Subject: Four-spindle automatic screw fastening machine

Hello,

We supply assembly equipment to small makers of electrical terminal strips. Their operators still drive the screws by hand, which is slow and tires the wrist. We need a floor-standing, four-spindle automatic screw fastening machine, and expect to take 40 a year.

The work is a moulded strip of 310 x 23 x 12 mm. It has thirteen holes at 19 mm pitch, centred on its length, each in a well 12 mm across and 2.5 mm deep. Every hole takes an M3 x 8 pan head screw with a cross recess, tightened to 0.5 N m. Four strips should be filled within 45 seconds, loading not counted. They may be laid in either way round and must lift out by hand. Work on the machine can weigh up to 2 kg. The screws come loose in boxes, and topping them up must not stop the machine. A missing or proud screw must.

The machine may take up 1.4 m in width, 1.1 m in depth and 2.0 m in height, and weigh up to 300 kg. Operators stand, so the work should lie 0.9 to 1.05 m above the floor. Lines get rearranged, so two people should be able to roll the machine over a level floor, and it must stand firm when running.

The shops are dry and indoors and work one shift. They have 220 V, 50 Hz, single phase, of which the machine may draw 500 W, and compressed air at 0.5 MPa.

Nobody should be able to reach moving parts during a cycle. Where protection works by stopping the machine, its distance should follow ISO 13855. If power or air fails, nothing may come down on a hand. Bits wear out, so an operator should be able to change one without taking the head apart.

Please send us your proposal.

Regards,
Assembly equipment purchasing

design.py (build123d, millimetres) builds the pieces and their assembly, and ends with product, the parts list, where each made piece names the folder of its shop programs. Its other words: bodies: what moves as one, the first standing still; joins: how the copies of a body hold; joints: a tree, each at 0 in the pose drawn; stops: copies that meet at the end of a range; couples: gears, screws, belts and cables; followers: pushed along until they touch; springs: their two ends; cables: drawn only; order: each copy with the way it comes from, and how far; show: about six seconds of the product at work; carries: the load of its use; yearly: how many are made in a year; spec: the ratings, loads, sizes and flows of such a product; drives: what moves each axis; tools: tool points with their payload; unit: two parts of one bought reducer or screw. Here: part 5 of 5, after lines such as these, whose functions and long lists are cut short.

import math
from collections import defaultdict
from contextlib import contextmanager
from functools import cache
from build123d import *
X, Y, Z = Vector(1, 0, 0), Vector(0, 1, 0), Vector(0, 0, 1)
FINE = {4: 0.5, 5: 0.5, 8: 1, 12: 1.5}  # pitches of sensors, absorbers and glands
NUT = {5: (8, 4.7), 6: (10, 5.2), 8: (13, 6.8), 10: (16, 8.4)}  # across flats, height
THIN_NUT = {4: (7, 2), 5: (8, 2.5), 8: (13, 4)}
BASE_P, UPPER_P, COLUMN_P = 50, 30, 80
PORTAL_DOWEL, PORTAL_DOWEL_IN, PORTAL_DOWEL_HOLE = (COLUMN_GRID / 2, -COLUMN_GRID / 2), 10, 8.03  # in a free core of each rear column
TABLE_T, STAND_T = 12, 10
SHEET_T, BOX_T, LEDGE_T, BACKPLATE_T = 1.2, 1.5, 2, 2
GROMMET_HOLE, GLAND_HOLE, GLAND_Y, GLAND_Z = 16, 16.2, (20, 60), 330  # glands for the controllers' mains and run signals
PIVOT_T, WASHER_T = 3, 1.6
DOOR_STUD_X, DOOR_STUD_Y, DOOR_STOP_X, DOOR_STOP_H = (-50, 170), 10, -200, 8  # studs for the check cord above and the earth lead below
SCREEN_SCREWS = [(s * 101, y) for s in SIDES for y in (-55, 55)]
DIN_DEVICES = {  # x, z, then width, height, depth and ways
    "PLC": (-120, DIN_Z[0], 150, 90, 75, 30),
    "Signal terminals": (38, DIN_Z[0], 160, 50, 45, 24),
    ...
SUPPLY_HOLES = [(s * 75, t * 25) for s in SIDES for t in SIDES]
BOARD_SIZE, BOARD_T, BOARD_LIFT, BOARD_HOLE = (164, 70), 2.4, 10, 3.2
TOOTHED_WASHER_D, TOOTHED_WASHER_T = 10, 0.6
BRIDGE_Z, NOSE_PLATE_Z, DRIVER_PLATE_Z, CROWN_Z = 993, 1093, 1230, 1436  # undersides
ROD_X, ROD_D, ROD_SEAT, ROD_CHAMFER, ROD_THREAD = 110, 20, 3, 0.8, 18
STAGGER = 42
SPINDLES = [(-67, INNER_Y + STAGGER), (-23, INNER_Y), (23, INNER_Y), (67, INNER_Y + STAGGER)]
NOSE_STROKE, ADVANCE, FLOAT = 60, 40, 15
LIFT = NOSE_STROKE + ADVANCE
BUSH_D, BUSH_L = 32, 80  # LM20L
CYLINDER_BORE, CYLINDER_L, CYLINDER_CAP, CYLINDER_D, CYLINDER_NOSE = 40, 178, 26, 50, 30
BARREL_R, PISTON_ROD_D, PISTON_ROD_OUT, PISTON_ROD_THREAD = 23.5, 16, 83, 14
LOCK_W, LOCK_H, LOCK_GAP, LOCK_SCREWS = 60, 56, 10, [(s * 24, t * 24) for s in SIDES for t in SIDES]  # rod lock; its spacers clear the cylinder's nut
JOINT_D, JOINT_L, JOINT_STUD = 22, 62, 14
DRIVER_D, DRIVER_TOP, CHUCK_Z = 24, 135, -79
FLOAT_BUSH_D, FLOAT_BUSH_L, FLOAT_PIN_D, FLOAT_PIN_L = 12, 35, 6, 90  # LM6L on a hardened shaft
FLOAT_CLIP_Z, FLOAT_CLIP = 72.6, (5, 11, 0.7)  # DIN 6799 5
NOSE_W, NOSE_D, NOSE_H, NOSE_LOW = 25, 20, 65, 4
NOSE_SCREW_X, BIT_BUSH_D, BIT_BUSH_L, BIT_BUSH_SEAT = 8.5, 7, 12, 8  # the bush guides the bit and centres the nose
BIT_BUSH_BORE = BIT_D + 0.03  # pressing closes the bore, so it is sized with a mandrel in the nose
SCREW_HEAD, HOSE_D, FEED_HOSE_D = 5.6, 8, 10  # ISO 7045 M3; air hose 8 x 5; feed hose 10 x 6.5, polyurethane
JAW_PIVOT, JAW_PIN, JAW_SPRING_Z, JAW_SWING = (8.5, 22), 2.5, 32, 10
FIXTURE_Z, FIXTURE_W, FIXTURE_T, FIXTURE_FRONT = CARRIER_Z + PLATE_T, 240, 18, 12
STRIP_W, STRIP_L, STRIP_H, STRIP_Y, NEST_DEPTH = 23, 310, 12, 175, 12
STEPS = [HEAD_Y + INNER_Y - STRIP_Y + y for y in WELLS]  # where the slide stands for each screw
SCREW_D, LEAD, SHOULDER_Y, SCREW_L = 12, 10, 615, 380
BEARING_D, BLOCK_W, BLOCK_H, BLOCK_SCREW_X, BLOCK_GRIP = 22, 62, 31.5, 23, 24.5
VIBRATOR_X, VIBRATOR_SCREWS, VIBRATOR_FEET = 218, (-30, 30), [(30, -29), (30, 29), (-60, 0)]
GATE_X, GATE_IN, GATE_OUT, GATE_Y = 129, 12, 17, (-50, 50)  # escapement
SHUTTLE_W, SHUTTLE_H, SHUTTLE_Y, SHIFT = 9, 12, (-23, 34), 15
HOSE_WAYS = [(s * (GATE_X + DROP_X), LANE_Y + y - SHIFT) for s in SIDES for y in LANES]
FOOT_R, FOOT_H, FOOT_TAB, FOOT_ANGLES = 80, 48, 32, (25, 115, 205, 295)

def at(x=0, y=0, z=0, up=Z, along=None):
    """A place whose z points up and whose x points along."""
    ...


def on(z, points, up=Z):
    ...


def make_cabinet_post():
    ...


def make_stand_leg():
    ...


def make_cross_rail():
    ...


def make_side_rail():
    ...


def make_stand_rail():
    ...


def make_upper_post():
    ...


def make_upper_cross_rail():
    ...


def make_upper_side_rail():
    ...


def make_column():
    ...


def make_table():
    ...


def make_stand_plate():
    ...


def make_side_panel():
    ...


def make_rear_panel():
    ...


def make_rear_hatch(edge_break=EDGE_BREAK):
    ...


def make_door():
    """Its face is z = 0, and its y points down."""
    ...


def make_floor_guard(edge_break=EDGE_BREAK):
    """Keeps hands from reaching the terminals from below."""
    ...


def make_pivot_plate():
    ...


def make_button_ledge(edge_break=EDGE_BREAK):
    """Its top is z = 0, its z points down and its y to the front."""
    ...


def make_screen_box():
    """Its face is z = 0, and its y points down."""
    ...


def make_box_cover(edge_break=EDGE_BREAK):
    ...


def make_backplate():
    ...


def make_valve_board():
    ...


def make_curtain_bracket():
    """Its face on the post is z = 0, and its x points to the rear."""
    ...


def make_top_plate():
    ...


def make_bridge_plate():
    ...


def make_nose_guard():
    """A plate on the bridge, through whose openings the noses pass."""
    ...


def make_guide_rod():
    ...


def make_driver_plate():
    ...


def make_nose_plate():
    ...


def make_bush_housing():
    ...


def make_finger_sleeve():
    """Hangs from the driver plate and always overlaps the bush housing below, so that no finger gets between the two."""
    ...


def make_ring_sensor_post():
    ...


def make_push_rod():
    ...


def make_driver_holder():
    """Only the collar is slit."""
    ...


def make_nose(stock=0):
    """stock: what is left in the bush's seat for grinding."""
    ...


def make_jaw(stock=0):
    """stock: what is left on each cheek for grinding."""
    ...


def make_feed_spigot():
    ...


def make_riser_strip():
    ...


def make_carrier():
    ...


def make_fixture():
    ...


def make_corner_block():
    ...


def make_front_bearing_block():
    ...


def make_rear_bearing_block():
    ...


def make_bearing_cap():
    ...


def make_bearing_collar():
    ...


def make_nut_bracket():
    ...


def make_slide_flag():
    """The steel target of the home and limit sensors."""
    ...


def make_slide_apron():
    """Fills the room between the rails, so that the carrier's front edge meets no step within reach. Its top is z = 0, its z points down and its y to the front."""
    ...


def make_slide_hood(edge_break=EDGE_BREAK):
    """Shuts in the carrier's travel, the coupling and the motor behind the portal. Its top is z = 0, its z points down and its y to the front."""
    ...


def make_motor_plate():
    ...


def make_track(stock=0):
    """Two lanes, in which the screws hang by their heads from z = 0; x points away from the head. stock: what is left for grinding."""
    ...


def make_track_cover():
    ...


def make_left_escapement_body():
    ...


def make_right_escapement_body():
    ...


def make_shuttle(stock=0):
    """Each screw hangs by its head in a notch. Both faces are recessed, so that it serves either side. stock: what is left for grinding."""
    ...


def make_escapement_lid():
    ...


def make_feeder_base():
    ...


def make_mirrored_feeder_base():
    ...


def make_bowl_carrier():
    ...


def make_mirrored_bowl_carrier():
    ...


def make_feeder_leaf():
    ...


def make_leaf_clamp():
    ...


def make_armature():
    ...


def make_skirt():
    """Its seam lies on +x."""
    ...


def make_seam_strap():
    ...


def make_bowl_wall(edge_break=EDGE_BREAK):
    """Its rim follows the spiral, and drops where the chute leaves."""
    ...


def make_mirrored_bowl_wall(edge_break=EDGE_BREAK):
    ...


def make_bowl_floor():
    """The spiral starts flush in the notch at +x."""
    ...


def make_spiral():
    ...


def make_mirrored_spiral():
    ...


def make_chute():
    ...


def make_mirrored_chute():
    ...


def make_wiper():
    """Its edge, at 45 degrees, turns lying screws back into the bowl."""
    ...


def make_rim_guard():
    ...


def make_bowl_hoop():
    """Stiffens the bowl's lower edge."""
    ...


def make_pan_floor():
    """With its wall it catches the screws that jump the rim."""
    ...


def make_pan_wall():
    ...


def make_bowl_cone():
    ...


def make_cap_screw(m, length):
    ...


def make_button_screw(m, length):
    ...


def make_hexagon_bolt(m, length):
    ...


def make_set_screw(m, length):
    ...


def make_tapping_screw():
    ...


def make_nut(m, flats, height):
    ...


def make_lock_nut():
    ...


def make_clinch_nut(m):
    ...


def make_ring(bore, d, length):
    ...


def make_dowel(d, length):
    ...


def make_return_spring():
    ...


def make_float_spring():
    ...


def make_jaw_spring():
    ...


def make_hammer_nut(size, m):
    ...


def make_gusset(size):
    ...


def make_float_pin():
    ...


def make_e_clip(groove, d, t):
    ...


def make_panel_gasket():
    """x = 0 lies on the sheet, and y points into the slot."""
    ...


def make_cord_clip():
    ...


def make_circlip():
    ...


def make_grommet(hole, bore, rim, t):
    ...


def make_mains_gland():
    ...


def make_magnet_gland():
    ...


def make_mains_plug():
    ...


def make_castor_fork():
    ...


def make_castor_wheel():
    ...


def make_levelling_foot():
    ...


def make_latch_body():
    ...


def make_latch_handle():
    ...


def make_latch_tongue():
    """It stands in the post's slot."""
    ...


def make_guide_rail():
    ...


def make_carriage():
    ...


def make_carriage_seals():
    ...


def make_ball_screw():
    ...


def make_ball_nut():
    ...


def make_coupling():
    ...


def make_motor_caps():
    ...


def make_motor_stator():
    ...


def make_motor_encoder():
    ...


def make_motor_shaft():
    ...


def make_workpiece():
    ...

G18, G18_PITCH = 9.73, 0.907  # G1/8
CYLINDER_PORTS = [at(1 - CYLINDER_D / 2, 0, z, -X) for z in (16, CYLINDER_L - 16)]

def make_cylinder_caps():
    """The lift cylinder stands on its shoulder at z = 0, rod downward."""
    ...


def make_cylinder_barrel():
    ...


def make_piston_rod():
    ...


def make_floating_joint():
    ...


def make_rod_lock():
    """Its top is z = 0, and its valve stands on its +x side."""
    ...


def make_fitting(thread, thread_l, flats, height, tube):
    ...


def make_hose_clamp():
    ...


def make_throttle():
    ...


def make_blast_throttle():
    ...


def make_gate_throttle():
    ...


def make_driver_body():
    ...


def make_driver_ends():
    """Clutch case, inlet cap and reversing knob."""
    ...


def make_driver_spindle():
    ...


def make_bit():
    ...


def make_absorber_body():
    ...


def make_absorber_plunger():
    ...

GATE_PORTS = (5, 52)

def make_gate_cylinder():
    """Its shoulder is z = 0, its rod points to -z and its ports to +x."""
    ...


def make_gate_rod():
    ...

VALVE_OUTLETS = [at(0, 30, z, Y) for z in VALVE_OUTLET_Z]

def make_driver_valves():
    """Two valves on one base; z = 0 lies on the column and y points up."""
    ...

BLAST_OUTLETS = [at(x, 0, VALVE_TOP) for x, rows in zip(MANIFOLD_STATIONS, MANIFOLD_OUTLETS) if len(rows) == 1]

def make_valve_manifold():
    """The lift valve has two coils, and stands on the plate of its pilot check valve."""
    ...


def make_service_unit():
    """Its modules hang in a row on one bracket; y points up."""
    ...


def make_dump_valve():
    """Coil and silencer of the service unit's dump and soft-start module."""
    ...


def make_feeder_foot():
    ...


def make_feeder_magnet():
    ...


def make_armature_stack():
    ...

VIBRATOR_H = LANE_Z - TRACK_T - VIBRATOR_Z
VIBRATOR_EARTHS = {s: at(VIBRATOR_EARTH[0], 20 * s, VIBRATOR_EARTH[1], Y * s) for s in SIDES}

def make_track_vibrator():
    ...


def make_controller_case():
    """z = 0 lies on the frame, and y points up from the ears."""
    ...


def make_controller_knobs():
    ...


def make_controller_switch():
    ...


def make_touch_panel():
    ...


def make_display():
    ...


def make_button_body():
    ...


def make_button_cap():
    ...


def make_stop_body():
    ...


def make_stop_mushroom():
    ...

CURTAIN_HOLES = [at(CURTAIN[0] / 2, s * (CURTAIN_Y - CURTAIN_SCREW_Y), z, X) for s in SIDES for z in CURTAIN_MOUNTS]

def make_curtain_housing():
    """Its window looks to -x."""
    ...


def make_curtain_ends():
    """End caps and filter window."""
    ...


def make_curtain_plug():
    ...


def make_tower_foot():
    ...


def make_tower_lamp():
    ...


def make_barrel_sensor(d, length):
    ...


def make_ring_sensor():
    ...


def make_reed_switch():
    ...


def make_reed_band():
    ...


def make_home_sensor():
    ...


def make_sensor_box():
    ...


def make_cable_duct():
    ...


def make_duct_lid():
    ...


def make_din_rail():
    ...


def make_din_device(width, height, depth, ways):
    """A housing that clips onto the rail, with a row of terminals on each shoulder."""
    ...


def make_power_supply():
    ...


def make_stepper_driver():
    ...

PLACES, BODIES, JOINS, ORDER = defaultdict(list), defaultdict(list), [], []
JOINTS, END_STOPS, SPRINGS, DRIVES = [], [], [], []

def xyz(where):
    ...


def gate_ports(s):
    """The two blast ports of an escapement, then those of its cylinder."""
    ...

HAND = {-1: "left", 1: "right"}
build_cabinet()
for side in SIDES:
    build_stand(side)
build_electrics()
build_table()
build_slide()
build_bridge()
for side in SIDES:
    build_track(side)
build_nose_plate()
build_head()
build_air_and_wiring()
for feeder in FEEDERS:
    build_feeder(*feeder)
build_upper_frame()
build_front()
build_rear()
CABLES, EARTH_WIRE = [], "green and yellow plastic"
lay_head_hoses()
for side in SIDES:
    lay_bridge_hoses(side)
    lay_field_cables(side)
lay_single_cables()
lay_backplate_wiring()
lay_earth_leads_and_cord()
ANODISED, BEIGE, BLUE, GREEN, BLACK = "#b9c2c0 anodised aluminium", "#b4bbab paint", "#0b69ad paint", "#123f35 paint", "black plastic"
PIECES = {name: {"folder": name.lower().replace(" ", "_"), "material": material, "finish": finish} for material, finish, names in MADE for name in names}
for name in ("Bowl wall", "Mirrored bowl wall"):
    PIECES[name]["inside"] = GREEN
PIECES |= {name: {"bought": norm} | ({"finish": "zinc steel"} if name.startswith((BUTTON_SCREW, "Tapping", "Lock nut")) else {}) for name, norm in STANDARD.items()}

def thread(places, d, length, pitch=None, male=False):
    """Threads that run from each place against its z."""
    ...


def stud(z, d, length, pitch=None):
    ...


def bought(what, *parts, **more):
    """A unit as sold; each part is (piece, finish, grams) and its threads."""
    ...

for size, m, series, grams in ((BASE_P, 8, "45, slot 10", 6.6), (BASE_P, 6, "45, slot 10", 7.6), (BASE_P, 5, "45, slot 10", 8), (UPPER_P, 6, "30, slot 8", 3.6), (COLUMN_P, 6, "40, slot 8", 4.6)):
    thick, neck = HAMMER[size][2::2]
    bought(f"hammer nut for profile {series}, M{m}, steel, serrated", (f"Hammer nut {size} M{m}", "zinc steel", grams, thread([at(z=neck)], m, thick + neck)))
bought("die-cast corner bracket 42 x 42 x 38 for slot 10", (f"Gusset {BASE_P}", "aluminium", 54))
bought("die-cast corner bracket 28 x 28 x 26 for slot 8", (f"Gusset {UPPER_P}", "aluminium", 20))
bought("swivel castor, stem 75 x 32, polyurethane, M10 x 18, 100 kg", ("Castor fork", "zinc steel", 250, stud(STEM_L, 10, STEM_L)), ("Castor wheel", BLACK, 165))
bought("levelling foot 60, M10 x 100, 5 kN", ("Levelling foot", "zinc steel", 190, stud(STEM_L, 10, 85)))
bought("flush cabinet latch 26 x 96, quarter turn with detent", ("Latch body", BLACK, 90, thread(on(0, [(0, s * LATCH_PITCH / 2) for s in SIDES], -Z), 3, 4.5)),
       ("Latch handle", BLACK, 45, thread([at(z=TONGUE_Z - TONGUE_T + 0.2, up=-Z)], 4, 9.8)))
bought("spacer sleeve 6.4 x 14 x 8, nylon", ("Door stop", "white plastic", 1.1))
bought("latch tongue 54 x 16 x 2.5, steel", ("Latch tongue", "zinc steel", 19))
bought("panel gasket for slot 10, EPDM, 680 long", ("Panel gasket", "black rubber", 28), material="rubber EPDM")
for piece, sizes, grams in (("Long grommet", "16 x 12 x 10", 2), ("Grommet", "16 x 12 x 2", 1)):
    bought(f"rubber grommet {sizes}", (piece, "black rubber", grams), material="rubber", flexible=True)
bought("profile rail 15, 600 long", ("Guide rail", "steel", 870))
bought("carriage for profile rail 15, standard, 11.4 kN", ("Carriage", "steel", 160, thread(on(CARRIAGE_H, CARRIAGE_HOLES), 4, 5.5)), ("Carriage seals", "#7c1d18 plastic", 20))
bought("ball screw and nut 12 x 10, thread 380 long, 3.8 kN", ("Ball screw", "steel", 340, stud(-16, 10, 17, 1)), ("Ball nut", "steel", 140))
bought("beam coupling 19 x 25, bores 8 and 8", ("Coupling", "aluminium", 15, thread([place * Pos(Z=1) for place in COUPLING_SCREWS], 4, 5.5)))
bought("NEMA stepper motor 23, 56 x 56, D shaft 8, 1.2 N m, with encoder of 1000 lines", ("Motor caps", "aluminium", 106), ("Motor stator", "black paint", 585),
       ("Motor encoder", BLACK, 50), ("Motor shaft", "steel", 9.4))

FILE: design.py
bought("terminal strip 310 x 23 x 12, the work", ("Workpiece", BLACK, 90), prop=True)

bought("linear ball bush 20 x 32 x 80, long, 1400 N", ("Linear bush", "steel", 180))
bought("linear ball bush 6 x 12 x 35, long, 320 N", ("Float bush", "steel", 16))
bought("sintered bronze bush 4 x 7 x 12", ("Bit bush", "bronze", 2), material="sintered bronze")
bought("bore circlip DIN 472 32 x 1.2, groove 33.7 x 1.3", ("Circlip", "blackened steel", 2.3), material="spring steel", flexible=True)
bought("linear shaft 6 h6 x 90, 60 HRC, ground, with a ring groove", ("Float pin", "steel", 20))
bought("round air cylinder 40 x 100, magnetic piston, rod 57 longer, 754 N at 6 bar",
       ("Cylinder caps", "#33434f paint", 330, stud(0, CYLINDER_NOSE, 23, 1.5), thread(CYLINDER_PORTS, G18, 8, G18_PITCH)), ("Cylinder barrel", ANODISED, 165),
       ("Piston rod", "chrome", 420, stud(-PISTON_ROD_OUT, 12, PISTON_ROD_THREAD, 1.25)))
bought("cylinder nut M30 x 1.5", ("Cylinder nut", "zinc steel", 45, thread([at(z=8)], CYLINDER_NOSE, 8, 1.5)))
bought("rod lock 16, closed by spring, opened by air from 0.3 MPa, 1000 N, for oiled air, with release screw and 3/2 solenoid valve 24 V 2.5 W",
       ("Rod lock", "#33434f paint", 800, thread(on(0, LOCK_SCREWS), 5, 12)))
bought("spacer sleeve 5.3 x 10 x 10, steel", ("Lock spacer", "zinc steel", 4.4))
bought("floating joint M12 x 1.25 to M10", ("Floating joint", "steel", 160, stud(0, 10, JOINT_STUD), thread([at(z=JOINT_L)], 12, PISTON_ROD_THREAD + 3, 1.25)))
bought("exhaust throttle valve G1/8, tube 6", ("Throttle", "nickel", 20, stud(0, G18, 6, G18_PITCH)))
bought("push-in fitting G1/8, tube 8", ("Hose fitting", "brass", 15, stud(0, G18, 6, G18_PITCH)))
bought("mini screw hose clip 11 to 13, band 6", ("Hose clamp", "stainless steel", 4))
bought("throttle valve M5, tube 4, needle with lock nut", ("Blast throttle", "nickel", 7, stud(0, 5, 3.5)))
bought("exhaust throttle valve M5, tube 4, needle with lock nut", ("Gate throttle", "nickel", 7, stud(0, 5, 3.5)))
bought("push-in fitting M5, tube 4", ("Small fitting", BLACK, 4, stud(0, 5, 3.5)))
bought("pencil air screwdriver, vane motor, planetary gears 15:1, shut-off clutch 0.1 to 1 N m, 1000 rpm", ("Driver body", "aluminium", 150),
       ("Driver ends", BLACK, 70, thread([at(z=DRIVER_TOP)], G18, 8, G18_PITCH)), ("Driver spindle", "steel", 30))
bought("screwdriver bit PH1, 4 x 120, half-moon shank, hardened S2", ("Bit", "steel", 11))
bought("shock absorber M8 x 1, stroke 6, spring return, 3 J", ("Absorber body", "blackened steel", 15, stud(50, 8, 50, 1)), ("Absorber plunger", "chrome", 1))
bought("round air cylinder 10 x 15, 47 N at 6 bar", ("Gate cylinder", "stainless steel", 25, stud(0, 8, 8, 1), thread([at(8, 0, z, X) for z in GATE_PORTS], 5, 5)),
       ("Gate rod", "chrome", 8, stud(SHUTTLE_Y[1] - GATE_Y[1], 4, 10)))
bought("two 3/2 solenoid valves G1/8 on a base, 24 V 2.5 W each", ("Driver valves", BLACK, 260, thread(VALVE_OUTLETS, G18, 8, G18_PITCH)))
bought("solenoid valve manifold: one 5/3 exhaust centre on a pilot check plate, two 5/2, four 3/2, 24 V 2.5 W a coil", ("Valve manifold", "aluminium", 1050, thread(BLAST_OUTLETS, 5, 5)))
bought("air service unit G1/4: shut-off, filter regulator, gauge, dump and soft-start valve 24 V 3 W, pressure switch, lubricator",
       ("Service unit", "grey plastic", 1050), ("Dump valve", BLACK, 120))

bought("levelling rubber mount 46 with foot tab, M8 spindle", ("Feeder foot", "black paint", 130, stud(FOOT_H + 12, 8, 18.5)))
bought("vibrator electromagnet 220 V 60 W", ("Feeder magnet", "blackened steel", 1300))
bought("laminated I core 58 x 30 x 10, insulated sheets of 0.5", ("Armature stack", "blackened steel", 130), material="electrical steel M400-50A")
bought("linear vibrator 220 V 20 W, three-core cord",
       ("Track vibrator", "grey paint", 2000, thread(on(VIBRATOR_H, [(x, 0) for x in VIBRATOR_SCREWS]), 4, 10), thread(VIBRATOR_EARTHS.values(), 5, 12)))
bought("P-clip 6, nylon", ("Cord clip", BLACK, 0.6))
bought("vibratory feeder controller 220 V 3 A, two outputs, 24 V run input, with fuse", ("Controller case", BEIGE, 520), ("Controller knobs", "light grey plastic", 10), ("Controller switch", "#e0281e plastic", 5))

bought("7 inch touch panel 24 V 7 W", ("Touch panel", "#14181f plastic", 600, thread(on(0, SCREEN_SCREWS, -Z), 3, 4.5)), ("Display", "#e6f6ff plastic", 100))
bought("push button 16 mm, 24 V 1 A", ("Button body", BLACK, 9, stud(0, 16, 16, 1)), ("Reset button cap", "#7a1418 plastic", 2), ("Start button cap", "#0c7a4a plastic", 2))
bought("pilot lamp 16 mm, green LED 24 V 0.4 W", ("Lamp body", BLACK, 9, stud(0, 16, 16, 1)), ("Lamp lens", "#4dffb0 plastic", 2))
bought("panel nut M16 x 1", ("Button nut", BLACK, 1, thread([at(z=4)], 16, 4, 1)))
bought("emergency stop 22 mm, mushroom 40, two NC contacts", ("Emergency stop body", BLACK, 40, stud(0, 22, 16, 1)), ("Emergency stop mushroom", "#a3161f plastic", 15))
bought("panel nut M22 x 1", ("Emergency stop nut", BLACK, 2, thread([at(z=5)], 22, 5, 1)))
bought("gland lock nut M16 x 1.5", ("Gland nut", "grey plastic", 2, thread([at(z=5)], 16, 5, 1.5)))
bought("safety light curtain 300 high, sender or receiver, 24 V 3 W", ("Curtain housing", "#d6a214 paint", 380, thread(CURTAIN_HOLES, 5, 11)), ("Curtain ends", BLACK, 50), ("Curtain plug", "nickel", 25))
bought("signal tower 50, three LED tiers, 24 V 4 W", ("Tower foot", BLACK, 110), *[(f"{colour} tower lamp", f"{tint} plastic", 45) for colour, tint in (("Green", "#1c8a4a"), ("Amber", "#e0a020"), ("Red", "#b82020"))])
bought("diffuse optical sensor M5 x 0.5, 30 long, 24 V, switching point taught within 12 mm", ("Depth sensor", "stainless steel", 5, stud(30, 5, 30, FINE[5])))
bought("diffuse optical sensor M5 x 0.5, 30 long, 24 V, switching point taught within 50 mm", ("Part sensor", "stainless steel", 5, stud(30, 5, 30, FINE[5])))
bought("inductive sensor M4 x 0.5, 22 long, 24 V", ("Track sensor", "stainless steel", 3, stud(22, 4, 22, FINE[4])))
bought("inductive ring sensor for hose 10, 24 V", ("Ring sensor", BLACK, 12))
bought("reed switch for round cylinders, 24 V", ("Reed switch", BLACK, 6))
bought("band clip for cylinder 40", ("Reed band", "stainless steel", 2), flexible=True)
bought("flat inductive sensor 10 x 30 x 8, 24 V, range 4 mm upward", ("Home sensor", BLACK, 6))
bought("flat inductive sensor 10 x 30 x 8, 24 V, range 4 mm upward, normally closed", ("Limit sensor", BLACK, 6))
bought("sensor distribution box, 12 x M8 with plugs, 24 V", ("Sensor box", BLACK, 190))
bought("slotted cable duct 26 x 34, 560 long", ("Cable duct", "#8e9896 plastic", 100), material="PVC")
bought("lid for cable duct 26, 560 long", ("Duct lid", "#8e9896 plastic", 35), material="PVC")
bought("DIN rail EN 60715 35 x 7.5, 400 long", ("DIN rail", "zinc steel", 140))
bought("PLC 24 V 10 W, 32 inputs, 24 transistor outputs 0.5 A with pulse output", ("PLC", "dark grey plastic", 600))
bought("three-tier terminal blocks, 24 ways, 10 A, with fuse terminals 2 A and 6 A", ("Signal terminals", "grey plastic", 380))
bought("configurable safety relay 24 V 3 W for stop button, light curtain and two-hand start, four safe transistor outputs 2 A", ("Safety relay", "yellow plastic", 300))
bought("terminal blocks, 24 ways, 10 A", ("Valve terminals", "grey plastic", 190))
bought("earth terminal blocks, 6 ways, 4 mm2", ("Earth terminals", "#7fae2a plastic", 90))
bought("terminal blocks, 12 ways, 250 V 20 A", ("Mains terminals", "grey plastic", 130))
bought("contactor 9 A, coil 24 V 3 W", ("Contactor", "dark grey plastic", 350))
bought("two-pole main switch and circuit breaker C6 with 30 mA residual current trip, type A, 230 V", ("Circuit breaker", "white plastic", 220))
bought("enclosed power supply 24 V 200 W, 8.8 A, 215 x 115 x 30", ("Power supply", "aluminium", 660, thread(on(0, SUPPLY_HOLES, -Z), 4, 5)))
bought("closed-loop stepper driver 24 V, 4.2 A a phase, with safe torque off", ("Stepper driver", "black paint", 280))
bought("toothed washer DIN 6798 A 5.3, steel", ("Toothed washer", "zinc steel", 0.3))
bought("serrated contact washer 5.3 x 16 x 1, steel", ("Earth washer", "zinc steel", 1.4))
bought("spacer sleeve 3.2 x 6 x 10, nylon", ("Board spacer", "white plastic", 0.3))
bought("mains plug GB 2099, 250 V 10 A", ("Mains plug", BLACK, 45))


def copies(piece, shape):
    return [place * shape for place in PLACES[piece]]


if __name__ == "__main__":
    assembly = Compound(children=[
        *copies("Cabinet post", make_cabinet_post()),  # Cabinet post
        *copies("Cross rail", make_cross_rail()),  # Cross rail
        *copies("Button screw M10x25", make_button_screw(10, 25)),  # Button screw M10x25
        *copies("Side rail", make_side_rail()),  # Side rail
        *copies("Side panel", make_side_panel()),  # Side panel
        *copies("Panel gasket", make_panel_gasket()),  # Panel gasket
        *copies("Button screw M5x16", make_button_screw(5, 16)),  # Button screw M5x16
        *copies("Toothed washer", make_ring(5.3, TOOTHED_WASHER_D, TOOTHED_WASHER_T)),  # Toothed washer
        *copies("Nut M5", make_nut(5, *NUT[5])),  # Nut M5
        *copies("Mains gland", make_mains_gland()),  # Mains gland
        *copies("Gland nut", make_nut(16, 22, 5)),  # Gland nut
        *copies("Hammer nut 50 M5", make_hammer_nut(BASE_P, 5)),  # Hammer nut 50 M5
        *copies("Earth washer", make_ring(5.3, 16, 1)),  # Earth washer
        *copies("Cap screw M5x12", make_cap_screw(5, 12)),  # Cap screw M5x12
        *copies("Rear panel", make_rear_panel()),  # Rear panel
        *copies("Levelling foot", make_levelling_foot()),  # Levelling foot
        *copies("Nut M10", make_nut(10, *NUT[10])),  # Nut M10
        *copies("Stand leg", make_stand_leg()),  # Stand leg
        *copies("Stand rail", make_stand_rail()),  # Stand rail
        *copies("Hammer nut 50 M8", make_hammer_nut(BASE_P, 8)),  # Hammer nut 50 M8
        *copies("Gusset 50", make_gusset(BASE_P)),  # Gusset 50
        *copies("Cap screw M8x16", make_cap_screw(8, 16)),  # Cap screw M8x16
        *copies("Castor fork", make_castor_fork()),  # Castor fork
        *copies("Castor wheel", make_castor_wheel()),  # Castor wheel
        *copies("Stand plate", make_stand_plate()),  # Stand plate
        *copies("Button screw M8x20", make_button_screw(8, 20)),  # Button screw M8x20
        *copies("Long grommet", make_grommet(GROMMET_HOLE, 12, 19, STAND_T)),  # Long grommet
        *copies("Hammer nut 50 M6", make_hammer_nut(BASE_P, 6)),  # Hammer nut 50 M6
        *copies("Backplate", make_backplate()),  # Backplate
        *copies("Clinch nut M3", make_clinch_nut(3)),  # Clinch nut M3
        *copies("Clinch nut M4", make_clinch_nut(4)),  # Clinch nut M4
        *copies("DIN rail", make_din_rail()),  # DIN rail
        *copies("Button screw M4x6", make_button_screw(4, 6)),  # Button screw M4x6
        *copies("PLC", make_din_device(*DIN_DEVICES["PLC"][2:])),  # PLC
        *copies("Signal terminals", make_din_device(*DIN_DEVICES["Signal terminals"][2:])),  # Signal terminals
        *copies("Safety relay", make_din_device(*DIN_DEVICES["Safety relay"][2:])),  # Safety relay
        *copies("Valve terminals", make_din_device(*DIN_DEVICES["Valve terminals"][2:])),  # Valve terminals
        *copies("Earth terminals", make_din_device(*DIN_DEVICES["Earth terminals"][2:])),  # Earth terminals
        *copies("Mains terminals", make_din_device(*DIN_DEVICES["Mains terminals"][2:])),  # Mains terminals
        *copies("Contactor", make_din_device(*DIN_DEVICES["Contactor"][2:])),  # Contactor
        *copies("Circuit breaker", make_din_device(*DIN_DEVICES["Circuit breaker"][2:])),  # Circuit breaker
        *copies("Power supply", make_power_supply()),  # Power supply
        *copies("Stepper driver", make_stepper_driver()),  # Stepper driver
        *copies("Button screw M4x8", make_button_screw(4, 8)),  # Button screw M4x8
        *copies("Board spacer", make_ring(3.2, 6, BOARD_LIFT)),  # Board spacer
        *copies("Valve board", make_valve_board()),  # Valve board
        *copies("Cap screw M3x16", make_cap_screw(3, 16)),  # Cap screw M3x16
        *copies("Earth stud", make_cap_screw(5, 16)),  # Earth stud
        *copies("Button screw M6x12", make_button_screw(6, 12)),  # Button screw M6x12
        *copies("Table", make_table()),  # Table
        *copies("Rail dowel", make_dowel(6, 14)),  # Rail dowel
        *copies("Column", make_column()),  # Column
        *copies("Portal dowel", make_dowel(8, 2 * PORTAL_DOWEL_IN)),  # Portal dowel
        *copies("Cap screw M8x30", make_cap_screw(8, 30)),  # Cap screw M8x30
        *copies("Upper post", make_upper_post()),  # Upper post
        *copies("Cap screw M8x25", make_cap_screw(8, 25)),  # Cap screw M8x25
        *copies("Button screw M8x16", make_button_screw(8, 16)),  # Button screw M8x16
        *copies("Cable duct", make_cable_duct()),  # Cable duct
        *copies("Duct lid", make_duct_lid()),  # Duct lid
        *copies("Guide rail", make_guide_rail()),  # Guide rail
        *copies("Cap screw M4x20", make_cap_screw(4, 20)),  # Cap screw M4x20
        *copies("Slide stop screw", make_cap_screw(8, 10)),  # Slide stop screw
        *copies("Home sensor", make_home_sensor()),  # Home sensor
        *copies("Limit sensor", make_home_sensor()),  # Limit sensor
        *copies("Ring sensor", make_ring_sensor()),  # Ring sensor
        *copies("Ring sensor post", make_ring_sensor_post()),  # Ring sensor post
        *copies("Button screw M4x10", make_button_screw(4, 10)),  # Button screw M4x10
        *copies("Ball screw", make_ball_screw()),  # Ball screw
        *copies("Ball nut", make_ball_nut()),  # Ball nut
        *copies("Nut bracket", make_nut_bracket()),  # Nut bracket
        *copies("Slide flag", make_slide_flag()),  # Slide flag
        *copies("Rear bearing block", make_rear_bearing_block()),  # Rear bearing block
        *copies("Bearing 6900 inner ring", make_ring(10, 13.8, 6)),  # Bearing 6900 inner ring
        *copies("Bearing 6900 outer ring", make_ring(13.8, BEARING_D, 6)),  # Bearing 6900 outer ring
        *copies("Bearing cap", make_bearing_cap()),  # Bearing cap
        *copies("Bearing collar", make_bearing_collar()),  # Bearing collar
        *copies("Bearing lock nut", make_nut(10, 16, 5)),  # Bearing lock nut
        *copies("Coupling", make_coupling()),  # Coupling
        *copies("Bearing 608 inner ring", make_ring(8, 12.5, 7)),  # Bearing 608 inner ring
        *copies("Bearing 608 outer ring", make_ring(12.5, BEARING_D, 7)),  # Bearing 608 outer ring
        *copies("Front bearing block", make_front_bearing_block()),  # Front bearing block
        *copies("Cap screw M5x35", make_cap_screw(5, 35)),  # Cap screw M5x35
        *copies("Slide apron", make_slide_apron()),  # Slide apron
        *copies("Motor plate", make_motor_plate()),  # Motor plate
        *copies("Motor caps", make_motor_caps()),  # Motor caps
        *copies("Motor stator", make_motor_stator()),  # Motor stator
        *copies("Motor encoder", make_motor_encoder()),  # Motor encoder
        *copies("Motor shaft", make_motor_shaft()),  # Motor shaft
        *copies("Cap screw M4x16", make_cap_screw(4, 16)),  # Cap screw M4x16
        *copies("Cap screw M5x30", make_cap_screw(5, 30)),  # Cap screw M5x30
        *copies("Set screw", make_set_screw(4, 5)),  # Set screw
        *copies("Carriage", make_carriage()),  # Carriage
        *copies("Carriage seals", make_carriage_seals()),  # Carriage seals
        *copies("Riser strip", make_riser_strip()),  # Riser strip
        *copies("Carrier", make_carrier()),  # Carrier
        *copies("Fixture dowel", make_dowel(6, 20)),  # Fixture dowel
        *copies("Corner block", make_corner_block()),  # Corner block
        *copies("Cap screw M5x20", make_cap_screw(5, 20)),  # Cap screw M5x20
        *copies("Fixture", make_fixture()),  # Fixture
        *copies("Cap screw M5x25", make_cap_screw(5, 25)),  # Cap screw M5x25
        *copies("Workpiece", make_workpiece()),  # Workpiece
        *copies("Hammer nut 80 M6", make_hammer_nut(COLUMN_P, 6)),  # Hammer nut 80 M6
        *copies("Bridge plate", make_bridge_plate()),  # Bridge plate
        *copies("Gusset 30", make_gusset(UPPER_P)),  # Gusset 30
        *copies("Cap screw M6x16", make_cap_screw(6, 16)),  # Cap screw M6x16
        *copies("Nose guard", make_nose_guard()),  # Nose guard
        *copies("Part sensor", make_barrel_sensor(5, 30)),  # Part sensor
        *copies("Sensor nut M5", make_nut(5, *THIN_NUT[5])),  # Sensor nut M5
        *copies("Escapement dowel", make_dowel(4, 16)),  # Escapement dowel
        *copies("Left escapement body", make_left_escapement_body()),  # Left escapement body
        *copies("Feed spigot", make_feed_spigot()),  # Feed spigot
        *copies("Shuttle", make_shuttle()),  # Shuttle
        *copies("Gate cylinder", make_gate_cylinder()),  # Gate cylinder
        *copies("Gate rod", make_gate_rod()),  # Gate rod
        *copies("Small fitting", make_fitting(5, 3.5, 9, 14, 4)),  # Small fitting
        *copies("Gate throttle", make_gate_throttle()),  # Gate throttle
        *copies("Escapement lid", make_escapement_lid()),  # Escapement lid
        *copies("Right escapement body", make_right_escapement_body()),  # Right escapement body
        *copies("Hose clamp", make_hose_clamp()),  # Hose clamp
        *copies("Guide rod", make_guide_rod()),  # Guide rod
        *copies("Track vibrator", make_track_vibrator()),  # Track vibrator
        *copies("Jack stud", make_set_screw(6, 35)),  # Jack stud
        *copies("Nut M6", make_nut(6, *NUT[6])),  # Nut M6
        *copies("Cord clip", make_cord_clip()),  # Cord clip
        *copies("Track", make_track()),  # Track
        *copies("Track cover", make_track_cover()),  # Track cover
        *copies("Cap screw M4x25", make_cap_screw(4, 25)),  # Cap screw M4x25
        *copies("Track sensor", make_barrel_sensor(4, 22)),  # Track sensor
        *copies("Sensor nut M4", make_nut(4, *THIN_NUT[4])),  # Sensor nut M4
        *copies("Nose plate", make_nose_plate()),  # Nose plate
        *copies("Bush housing", make_bush_housing()),  # Bush housing
        *copies("Linear bush", make_ring(ROD_D, BUSH_D, BUSH_L)),  # Linear bush
        *copies("Circlip", make_circlip()),  # Circlip
        *copies("Nose", make_nose()),  # Nose
        *copies("Bit bush", make_ring(BIT_BUSH_BORE, BIT_BUSH_D + 0.03, BIT_BUSH_L)),  # Bit bush
        *copies("Jaw spring", make_jaw_spring()),  # Jaw spring
        *copies("Jaw", make_jaw()),  # Jaw

        *copies("Jaw pin", make_dowel(JAW_PIN, NOSE_D)),  # Jaw pin
        *copies("Nut M8", make_nut(8, *NUT[8])),  # Nut M8
        *copies("Nose stop screw", make_hexagon_bolt(8, 50)),  # Nose stop screw
        *copies("Absorber body", make_absorber_body()),  # Absorber body
        *copies("Absorber plunger", make_absorber_plunger()),  # Absorber plunger
        *copies("Absorber nut", make_nut(8, *THIN_NUT[8])),  # Absorber nut
        *copies("Return spring", make_return_spring()),  # Return spring
        *copies("Driver plate", make_driver_plate()),  # Driver plate
        *copies("Finger sleeve", make_finger_sleeve()),  # Finger sleeve
        *copies("Push rod", make_push_rod()),  # Push rod
        *copies("Cap screw M10x30", make_cap_screw(10, 30)),  # Cap screw M10x30
        *copies("Floating joint", make_floating_joint()),  # Floating joint
        *copies("Depth sensor", make_barrel_sensor(5, 30)),  # Depth sensor
        *copies("Driver holder", make_driver_holder()),  # Driver holder
        *copies("Float bush", make_ring(FLOAT_PIN_D, FLOAT_BUSH_D, FLOAT_BUSH_L)),  # Float bush
        *copies("Driver body", make_driver_body()),  # Driver body
        *copies("Driver ends", make_driver_ends()),  # Driver ends
        *copies("Driver spindle", make_driver_spindle()),  # Driver spindle
        *copies("Hose fitting", make_fitting(G18, 6, 14, 22, HOSE_D)),  # Hose fitting
        *copies("Bit", make_bit()),  # Bit
        *copies("Float spring", make_float_spring()),  # Float spring
        *copies("Float pin", make_float_pin()),  # Float pin
        *copies("Float washer", make_ring(6.4, 12, WASHER_T)),  # Float washer
        *copies("Float clip", make_e_clip(*FLOAT_CLIP)),  # Float clip
        *copies("Float stop", make_cap_screw(5, 45)),  # Float stop
        *copies("Hanger screw", make_cap_screw(8, 150)),  # Hanger screw
        *copies("Top plate", make_top_plate()),  # Top plate
        *copies("Cylinder caps", make_cylinder_caps()),  # Cylinder caps
        *copies("Cylinder barrel", make_cylinder_barrel()),  # Cylinder barrel
        *copies("Piston rod", make_piston_rod()),  # Piston rod
        *copies("Cylinder nut", make_nut(CYLINDER_NOSE, 41, 8)),  # Cylinder nut
        *copies("Lock spacer", make_ring(5.3, 10, LOCK_GAP)),  # Lock spacer
        *copies("Rod lock", make_rod_lock()),  # Rod lock
        *copies("Throttle", make_throttle()),  # Throttle
        *copies("Reed switch", make_reed_switch()),  # Reed switch
        *copies("Reed band", make_reed_band()),  # Reed band
        *copies("Driver valves", make_driver_valves()),  # Driver valves
        *copies("Sensor box", make_sensor_box()),  # Sensor box
        *copies("Controller case", make_controller_case()),  # Controller case
        *copies("Controller knobs", make_controller_knobs()),  # Controller knobs
        *copies("Controller switch", make_controller_switch()),  # Controller switch
        *copies("Valve manifold", make_valve_manifold()),  # Valve manifold
        *copies("Blast throttle", make_blast_throttle()),  # Blast throttle
        *copies("Cap screw M5x16", make_cap_screw(5, 16)),  # Cap screw M5x16
        *copies("Service unit", make_service_unit()),  # Service unit
        *copies("Dump valve", make_dump_valve()),  # Dump valve
        *copies("Mains plug", make_mains_plug()),  # Mains plug
        *copies("Feeder base", make_feeder_base()),  # Feeder base
        *copies("Feeder foot", make_feeder_foot()),  # Feeder foot
        *copies("Foot lock nut", make_nut(8, *THIN_NUT[8])),  # Foot lock nut
        *copies("Magnet gland", make_magnet_gland()),  # Magnet gland
        *copies("Cap screw M5x10", make_cap_screw(5, 10)),  # Cap screw M5x10
        *copies("Feeder magnet", make_feeder_magnet()),  # Feeder magnet
        *copies("Feeder leaf", make_feeder_leaf()),  # Feeder leaf
        *copies("Leaf clamp", make_leaf_clamp()),  # Leaf clamp
        *copies("Hexagon bolt M8x20", make_hexagon_bolt(8, 20)),  # Hexagon bolt M8x20
        *copies("Bowl carrier", make_bowl_carrier()),  # Bowl carrier
        *copies("Armature", make_armature()),  # Armature
        *copies("Armature stack", make_armature_stack()),  # Armature stack
        *copies("Cap screw M6x20", make_cap_screw(6, 20)),  # Cap screw M6x20
        *copies("Skirt", make_skirt()),  # Skirt
        *copies("Seam strap", make_seam_strap()),  # Seam strap
        *copies("Tapping screw", make_tapping_screw()),  # Tapping screw
        *copies("Bowl wall", make_bowl_wall()),  # Bowl wall
        *copies("Bowl floor", make_bowl_floor()),  # Bowl floor
        *copies("Spiral", make_spiral()),  # Spiral
        *copies("Chute", make_chute()),  # Chute
        *copies("Wiper", make_wiper()),  # Wiper
        *copies("Rim guard", make_rim_guard()),  # Rim guard
        *copies("Bowl hoop", make_bowl_hoop()),  # Bowl hoop
        *copies("Pan floor", make_pan_floor()),  # Pan floor
        *copies("Pan wall", make_pan_wall()),  # Pan wall
        *copies("Button screw M3x8", make_button_screw(3, 8)),  # Button screw M3x8
        *copies("Lock nut", make_lock_nut()),  # Lock nut
        *copies("Bowl cone", make_bowl_cone()),  # Bowl cone
        *copies("Hexagon bolt M10x35", make_hexagon_bolt(10, 35)),  # Hexagon bolt M10x35
        *copies("Cap screw M6x12", make_cap_screw(6, 12)),  # Cap screw M6x12
        *copies("Mirrored feeder base", make_mirrored_feeder_base()),  # Mirrored feeder base
        *copies("Mirrored bowl carrier", make_mirrored_bowl_carrier()),  # Mirrored bowl carrier
        *copies("Mirrored bowl wall", make_mirrored_bowl_wall()),  # Mirrored bowl wall
        *copies("Mirrored spiral", make_mirrored_spiral()),  # Mirrored spiral
        *copies("Mirrored chute", make_mirrored_chute()),  # Mirrored chute
        *copies("Upper cross rail", make_upper_cross_rail()),  # Upper cross rail
        *copies("Upper side rail", make_upper_side_rail()),  # Upper side rail
        *copies("Hammer nut 30 M6", make_hammer_nut(UPPER_P, 6)),  # Hammer nut 30 M6
        *copies("Screen box", make_screen_box()),  # Screen box
        *copies("Button screw M6x8", make_button_screw(6, 8)),  # Button screw M6x8
        *copies("Grommet", make_grommet(GROMMET_HOLE, 12, 19, LEDGE_T)),  # Grommet
        *copies("Touch panel", make_touch_panel()),  # Touch panel
        *copies("Display", make_display()),  # Display
        *copies("Button screw M3x5", make_button_screw(3, 5)),  # Button screw M3x5
        *copies("Button body", make_button_body()),  # Button body
        *copies("Reset button cap", make_button_cap()),  # Reset button cap
        *copies("Button nut", make_nut(16, 19, 4)),  # Button nut
        *copies("Lamp body", make_button_body()),  # Lamp body
        *copies("Lamp lens", make_button_cap()),  # Lamp lens
        *copies("Emergency stop body", make_stop_body()),  # Emergency stop body
        *copies("Emergency stop mushroom", make_stop_mushroom()),  # Emergency stop mushroom
        *copies("Emergency stop nut", make_nut(22, 27, 5)),  # Emergency stop nut
        *copies("Box cover", make_box_cover()),  # Box cover
        *copies("Curtain bracket", make_curtain_bracket()),  # Curtain bracket
        *copies("Curtain housing", make_curtain_housing()),  # Curtain housing
        *copies("Curtain ends", make_curtain_ends()),  # Curtain ends
        *copies("Curtain plug", make_curtain_plug()),  # Curtain plug
        *copies("Tower foot", make_tower_foot()),  # Tower foot
        *copies("Green tower lamp", make_tower_lamp()),  # Green tower lamp
        *copies("Amber tower lamp", make_tower_lamp()),  # Amber tower lamp
        *copies("Red tower lamp", make_tower_lamp()),  # Red tower lamp
        *copies("Door stop", make_ring(6.4, 14, DOOR_STOP_H)),  # Door stop
        *copies("Button screw M6x16", make_button_screw(6, 16)),  # Button screw M6x16
        *copies("Door", make_door()),  # Door
        *copies("Latch body", make_latch_body()),  # Latch body
        *copies("Latch handle", make_latch_handle()),  # Latch handle
        *copies("Pivot plate", make_pivot_plate()),  # Pivot plate
        *copies("Pivot pin", make_dowel(6, 10)),  # Pivot pin
        *copies("Pivot washer", make_ring(6.4, 12, WASHER_T)),  # Pivot washer
        *copies("Latch tongue", make_latch_tongue()),  # Latch tongue
        *copies("Button ledge", make_button_ledge()),  # Button ledge
        *copies("Start button cap", make_button_cap()),  # Start button cap
        *copies("Floor guard", make_floor_guard()),  # Floor guard
        *copies("Slide hood", make_slide_hood()),  # Slide hood
        *copies("Rear hatch", make_rear_hatch()),  # Rear hatch
    ])


PICK_UP, TURNS = NOSE_STROKE + 29, 16  # the lift at which a bit sits in its screw, and the turns that drive an M3 x 8 home


def stroke(position, count):
    """The slide indexes while four screws are blown to the noses; then the head drives them."""
    spin = lambda turns: {f"spindle {k + 1}": 360 * turns for k in range(len(SPINDLES))}
    gates = lambda shift: {f"{hand} shuttle": shift for hand in HAND.values()}
    jaws = lambda angle: {f"jaw {k + 1}": angle for k in range(2 * len(SPINDLES))}
    return [{"move": {"slide": position} | gates(SHIFT), "seconds": 0.7}, {"move": {"lift": PICK_UP} | gates(0), "seconds": 0.45},
            {"move": {"lift": LIFT} | jaws(JAW_SWING - 3), "seconds": 0.15}, {"move": spin(TURNS * count) | jaws(0), "seconds": 1}, {"move": {"lift": 0}, "seconds": 0.5}]


product = {
    "name": "Four-spindle automatic screw fastening machine",
    "yearly": 40,
    "pieces": PIECES,
    "bodies": dict(BODIES),
    "joins": JOINS,
    "joints": JOINTS,
    "stops": END_STOPS,
    "couples": [{"follows": "ball screw", "drive": "slide", "ratio": 360 / LEAD, "between": ["Ball screw-1", "Ball nut-1"], "unit": True}],
    "followers": [{"joint": "advance", "between": ["Nose stop screw-1", "Bridge plate-1"], "toward": -1},
                  *[{"joint": f"{hand} absorber", "between": [f"Absorber plunger-{k}", "Bridge plate-1"], "toward": -1} for k, hand in enumerate(HAND.values(), 1)],
                  *[{"joint": f"float {k + 1}", "between": [f"Bit-{k + 1}", "Fixture-1"], "toward": -1} for k in range(len(SPINDLES))]],
    "springs": SPRINGS,
    "drives": DRIVES,
    "tools": [{"on": "Fixture-1", "at": [0, STRIP_Y + STAGGER / 2, FIXTURE_Z + FIXTURE_T], "payload_kg": 2},
              *[{"on": f"Bit-{k}", "at": xyz(tip), "payload_kg": 0.001} for k, tip in enumerate(PLACES["Bit"], 1)]],
    # 220 V, 6 A: plug, gland, circuit breaker with 30 mA trip; from there the power supply, and through the contactor and the mains terminals the four
    #   feeder controllers (bowl magnets 0.3 A each, through a gland in the base; the rear two also feed the track vibrators, 0.1 A, by three-core cords).
    # Earth: a stud on backplate, door, panels, hatch and floor guard; through the earth terminals a screw on the table and on each side of the frame, whose
    #   profiles are bonded by serrated hammer nuts; from the table a screw on each track vibrator; through the controllers a screw on each feeder and stand plate.
    # 24 V, 8.8 A: power supply, signal terminals; from there the PLC, touch panel, safety relay, curtains, signal tower and sensor boxes (1.6 A, fuse 2 A),
    #   and, never switched, the stepper driver (2.8 A a phase) and the safety relay's outputs (1.7 A; fuse 6 A for both).
    # 24 V safe, first pair, opened by light curtain or stop button: the stepper driver's safe torque off, and the valve board (fuse 2 A; thirteen coils of 0.1 A
    #   by way of the valve terminals: 2 lift, 2 shuttles, 4 blasts, 4 drivers, rod lock). The motor's encoder goes on counting, so loading needs no new homing.
    # 24 V safe, second pair, opened by the stop button, or by the curtain during a cycle: the dump valve and the contactor's coil. They stay on for loading.
    # PLC outputs, 22 of 24: twelve coils, step, direction, three tower tiers, pilot lamp, and a run signal to each feeder controller, which stops its bowl on a full lane.
    # PLC inputs, 25 of 32: 2 reed, 4 depth, 4 ring, 8 track, part, home and limit sensors through the two sensor boxes; pressure switch, drive alarm, start and
    #   stop from the safety relay. No axis has a brake or fan.
    # Air, 0.5 MPa: service unit with dump valve to the manifold and, lubricated, to the driver valves and the rod lock. With its coils off the lift valve vents the top of the
    #   cylinder, and the pilot check keeps the air under the piston: the head can't sink or press.
    #   The rod lock's coil is fed from both lift coils, through two diodes at the valve terminals, so the lock then shuts too. Its release screw lets the head be pushed up.
    #   Each lane has its own blast valve and throttle.
    #   The lift and both escapements have an exhaust throttle in each cylinder port.
    "cables": CABLES,
    "order": ORDER,
    "show": [*stroke(STEPS[4], 1), *stroke(STEPS[8], 2), {"move": {"slide": 0}, "seconds": 1.1}],
    "carries": [{"on": ["Fixture-1"], "newtons": 480}],
    "spec": {"grams": 235000, "volts": 220, "watts": 500,  # the mass is an estimate
             "flows": [{"of": "air", "bar": 5, "in": xyz(gate_ports(1)[0]), "out": [*HOSE_WAYS[2], BRIDGE_Z], "open": {"right shuttle": SHIFT}, "bore": 1.8}]},
}
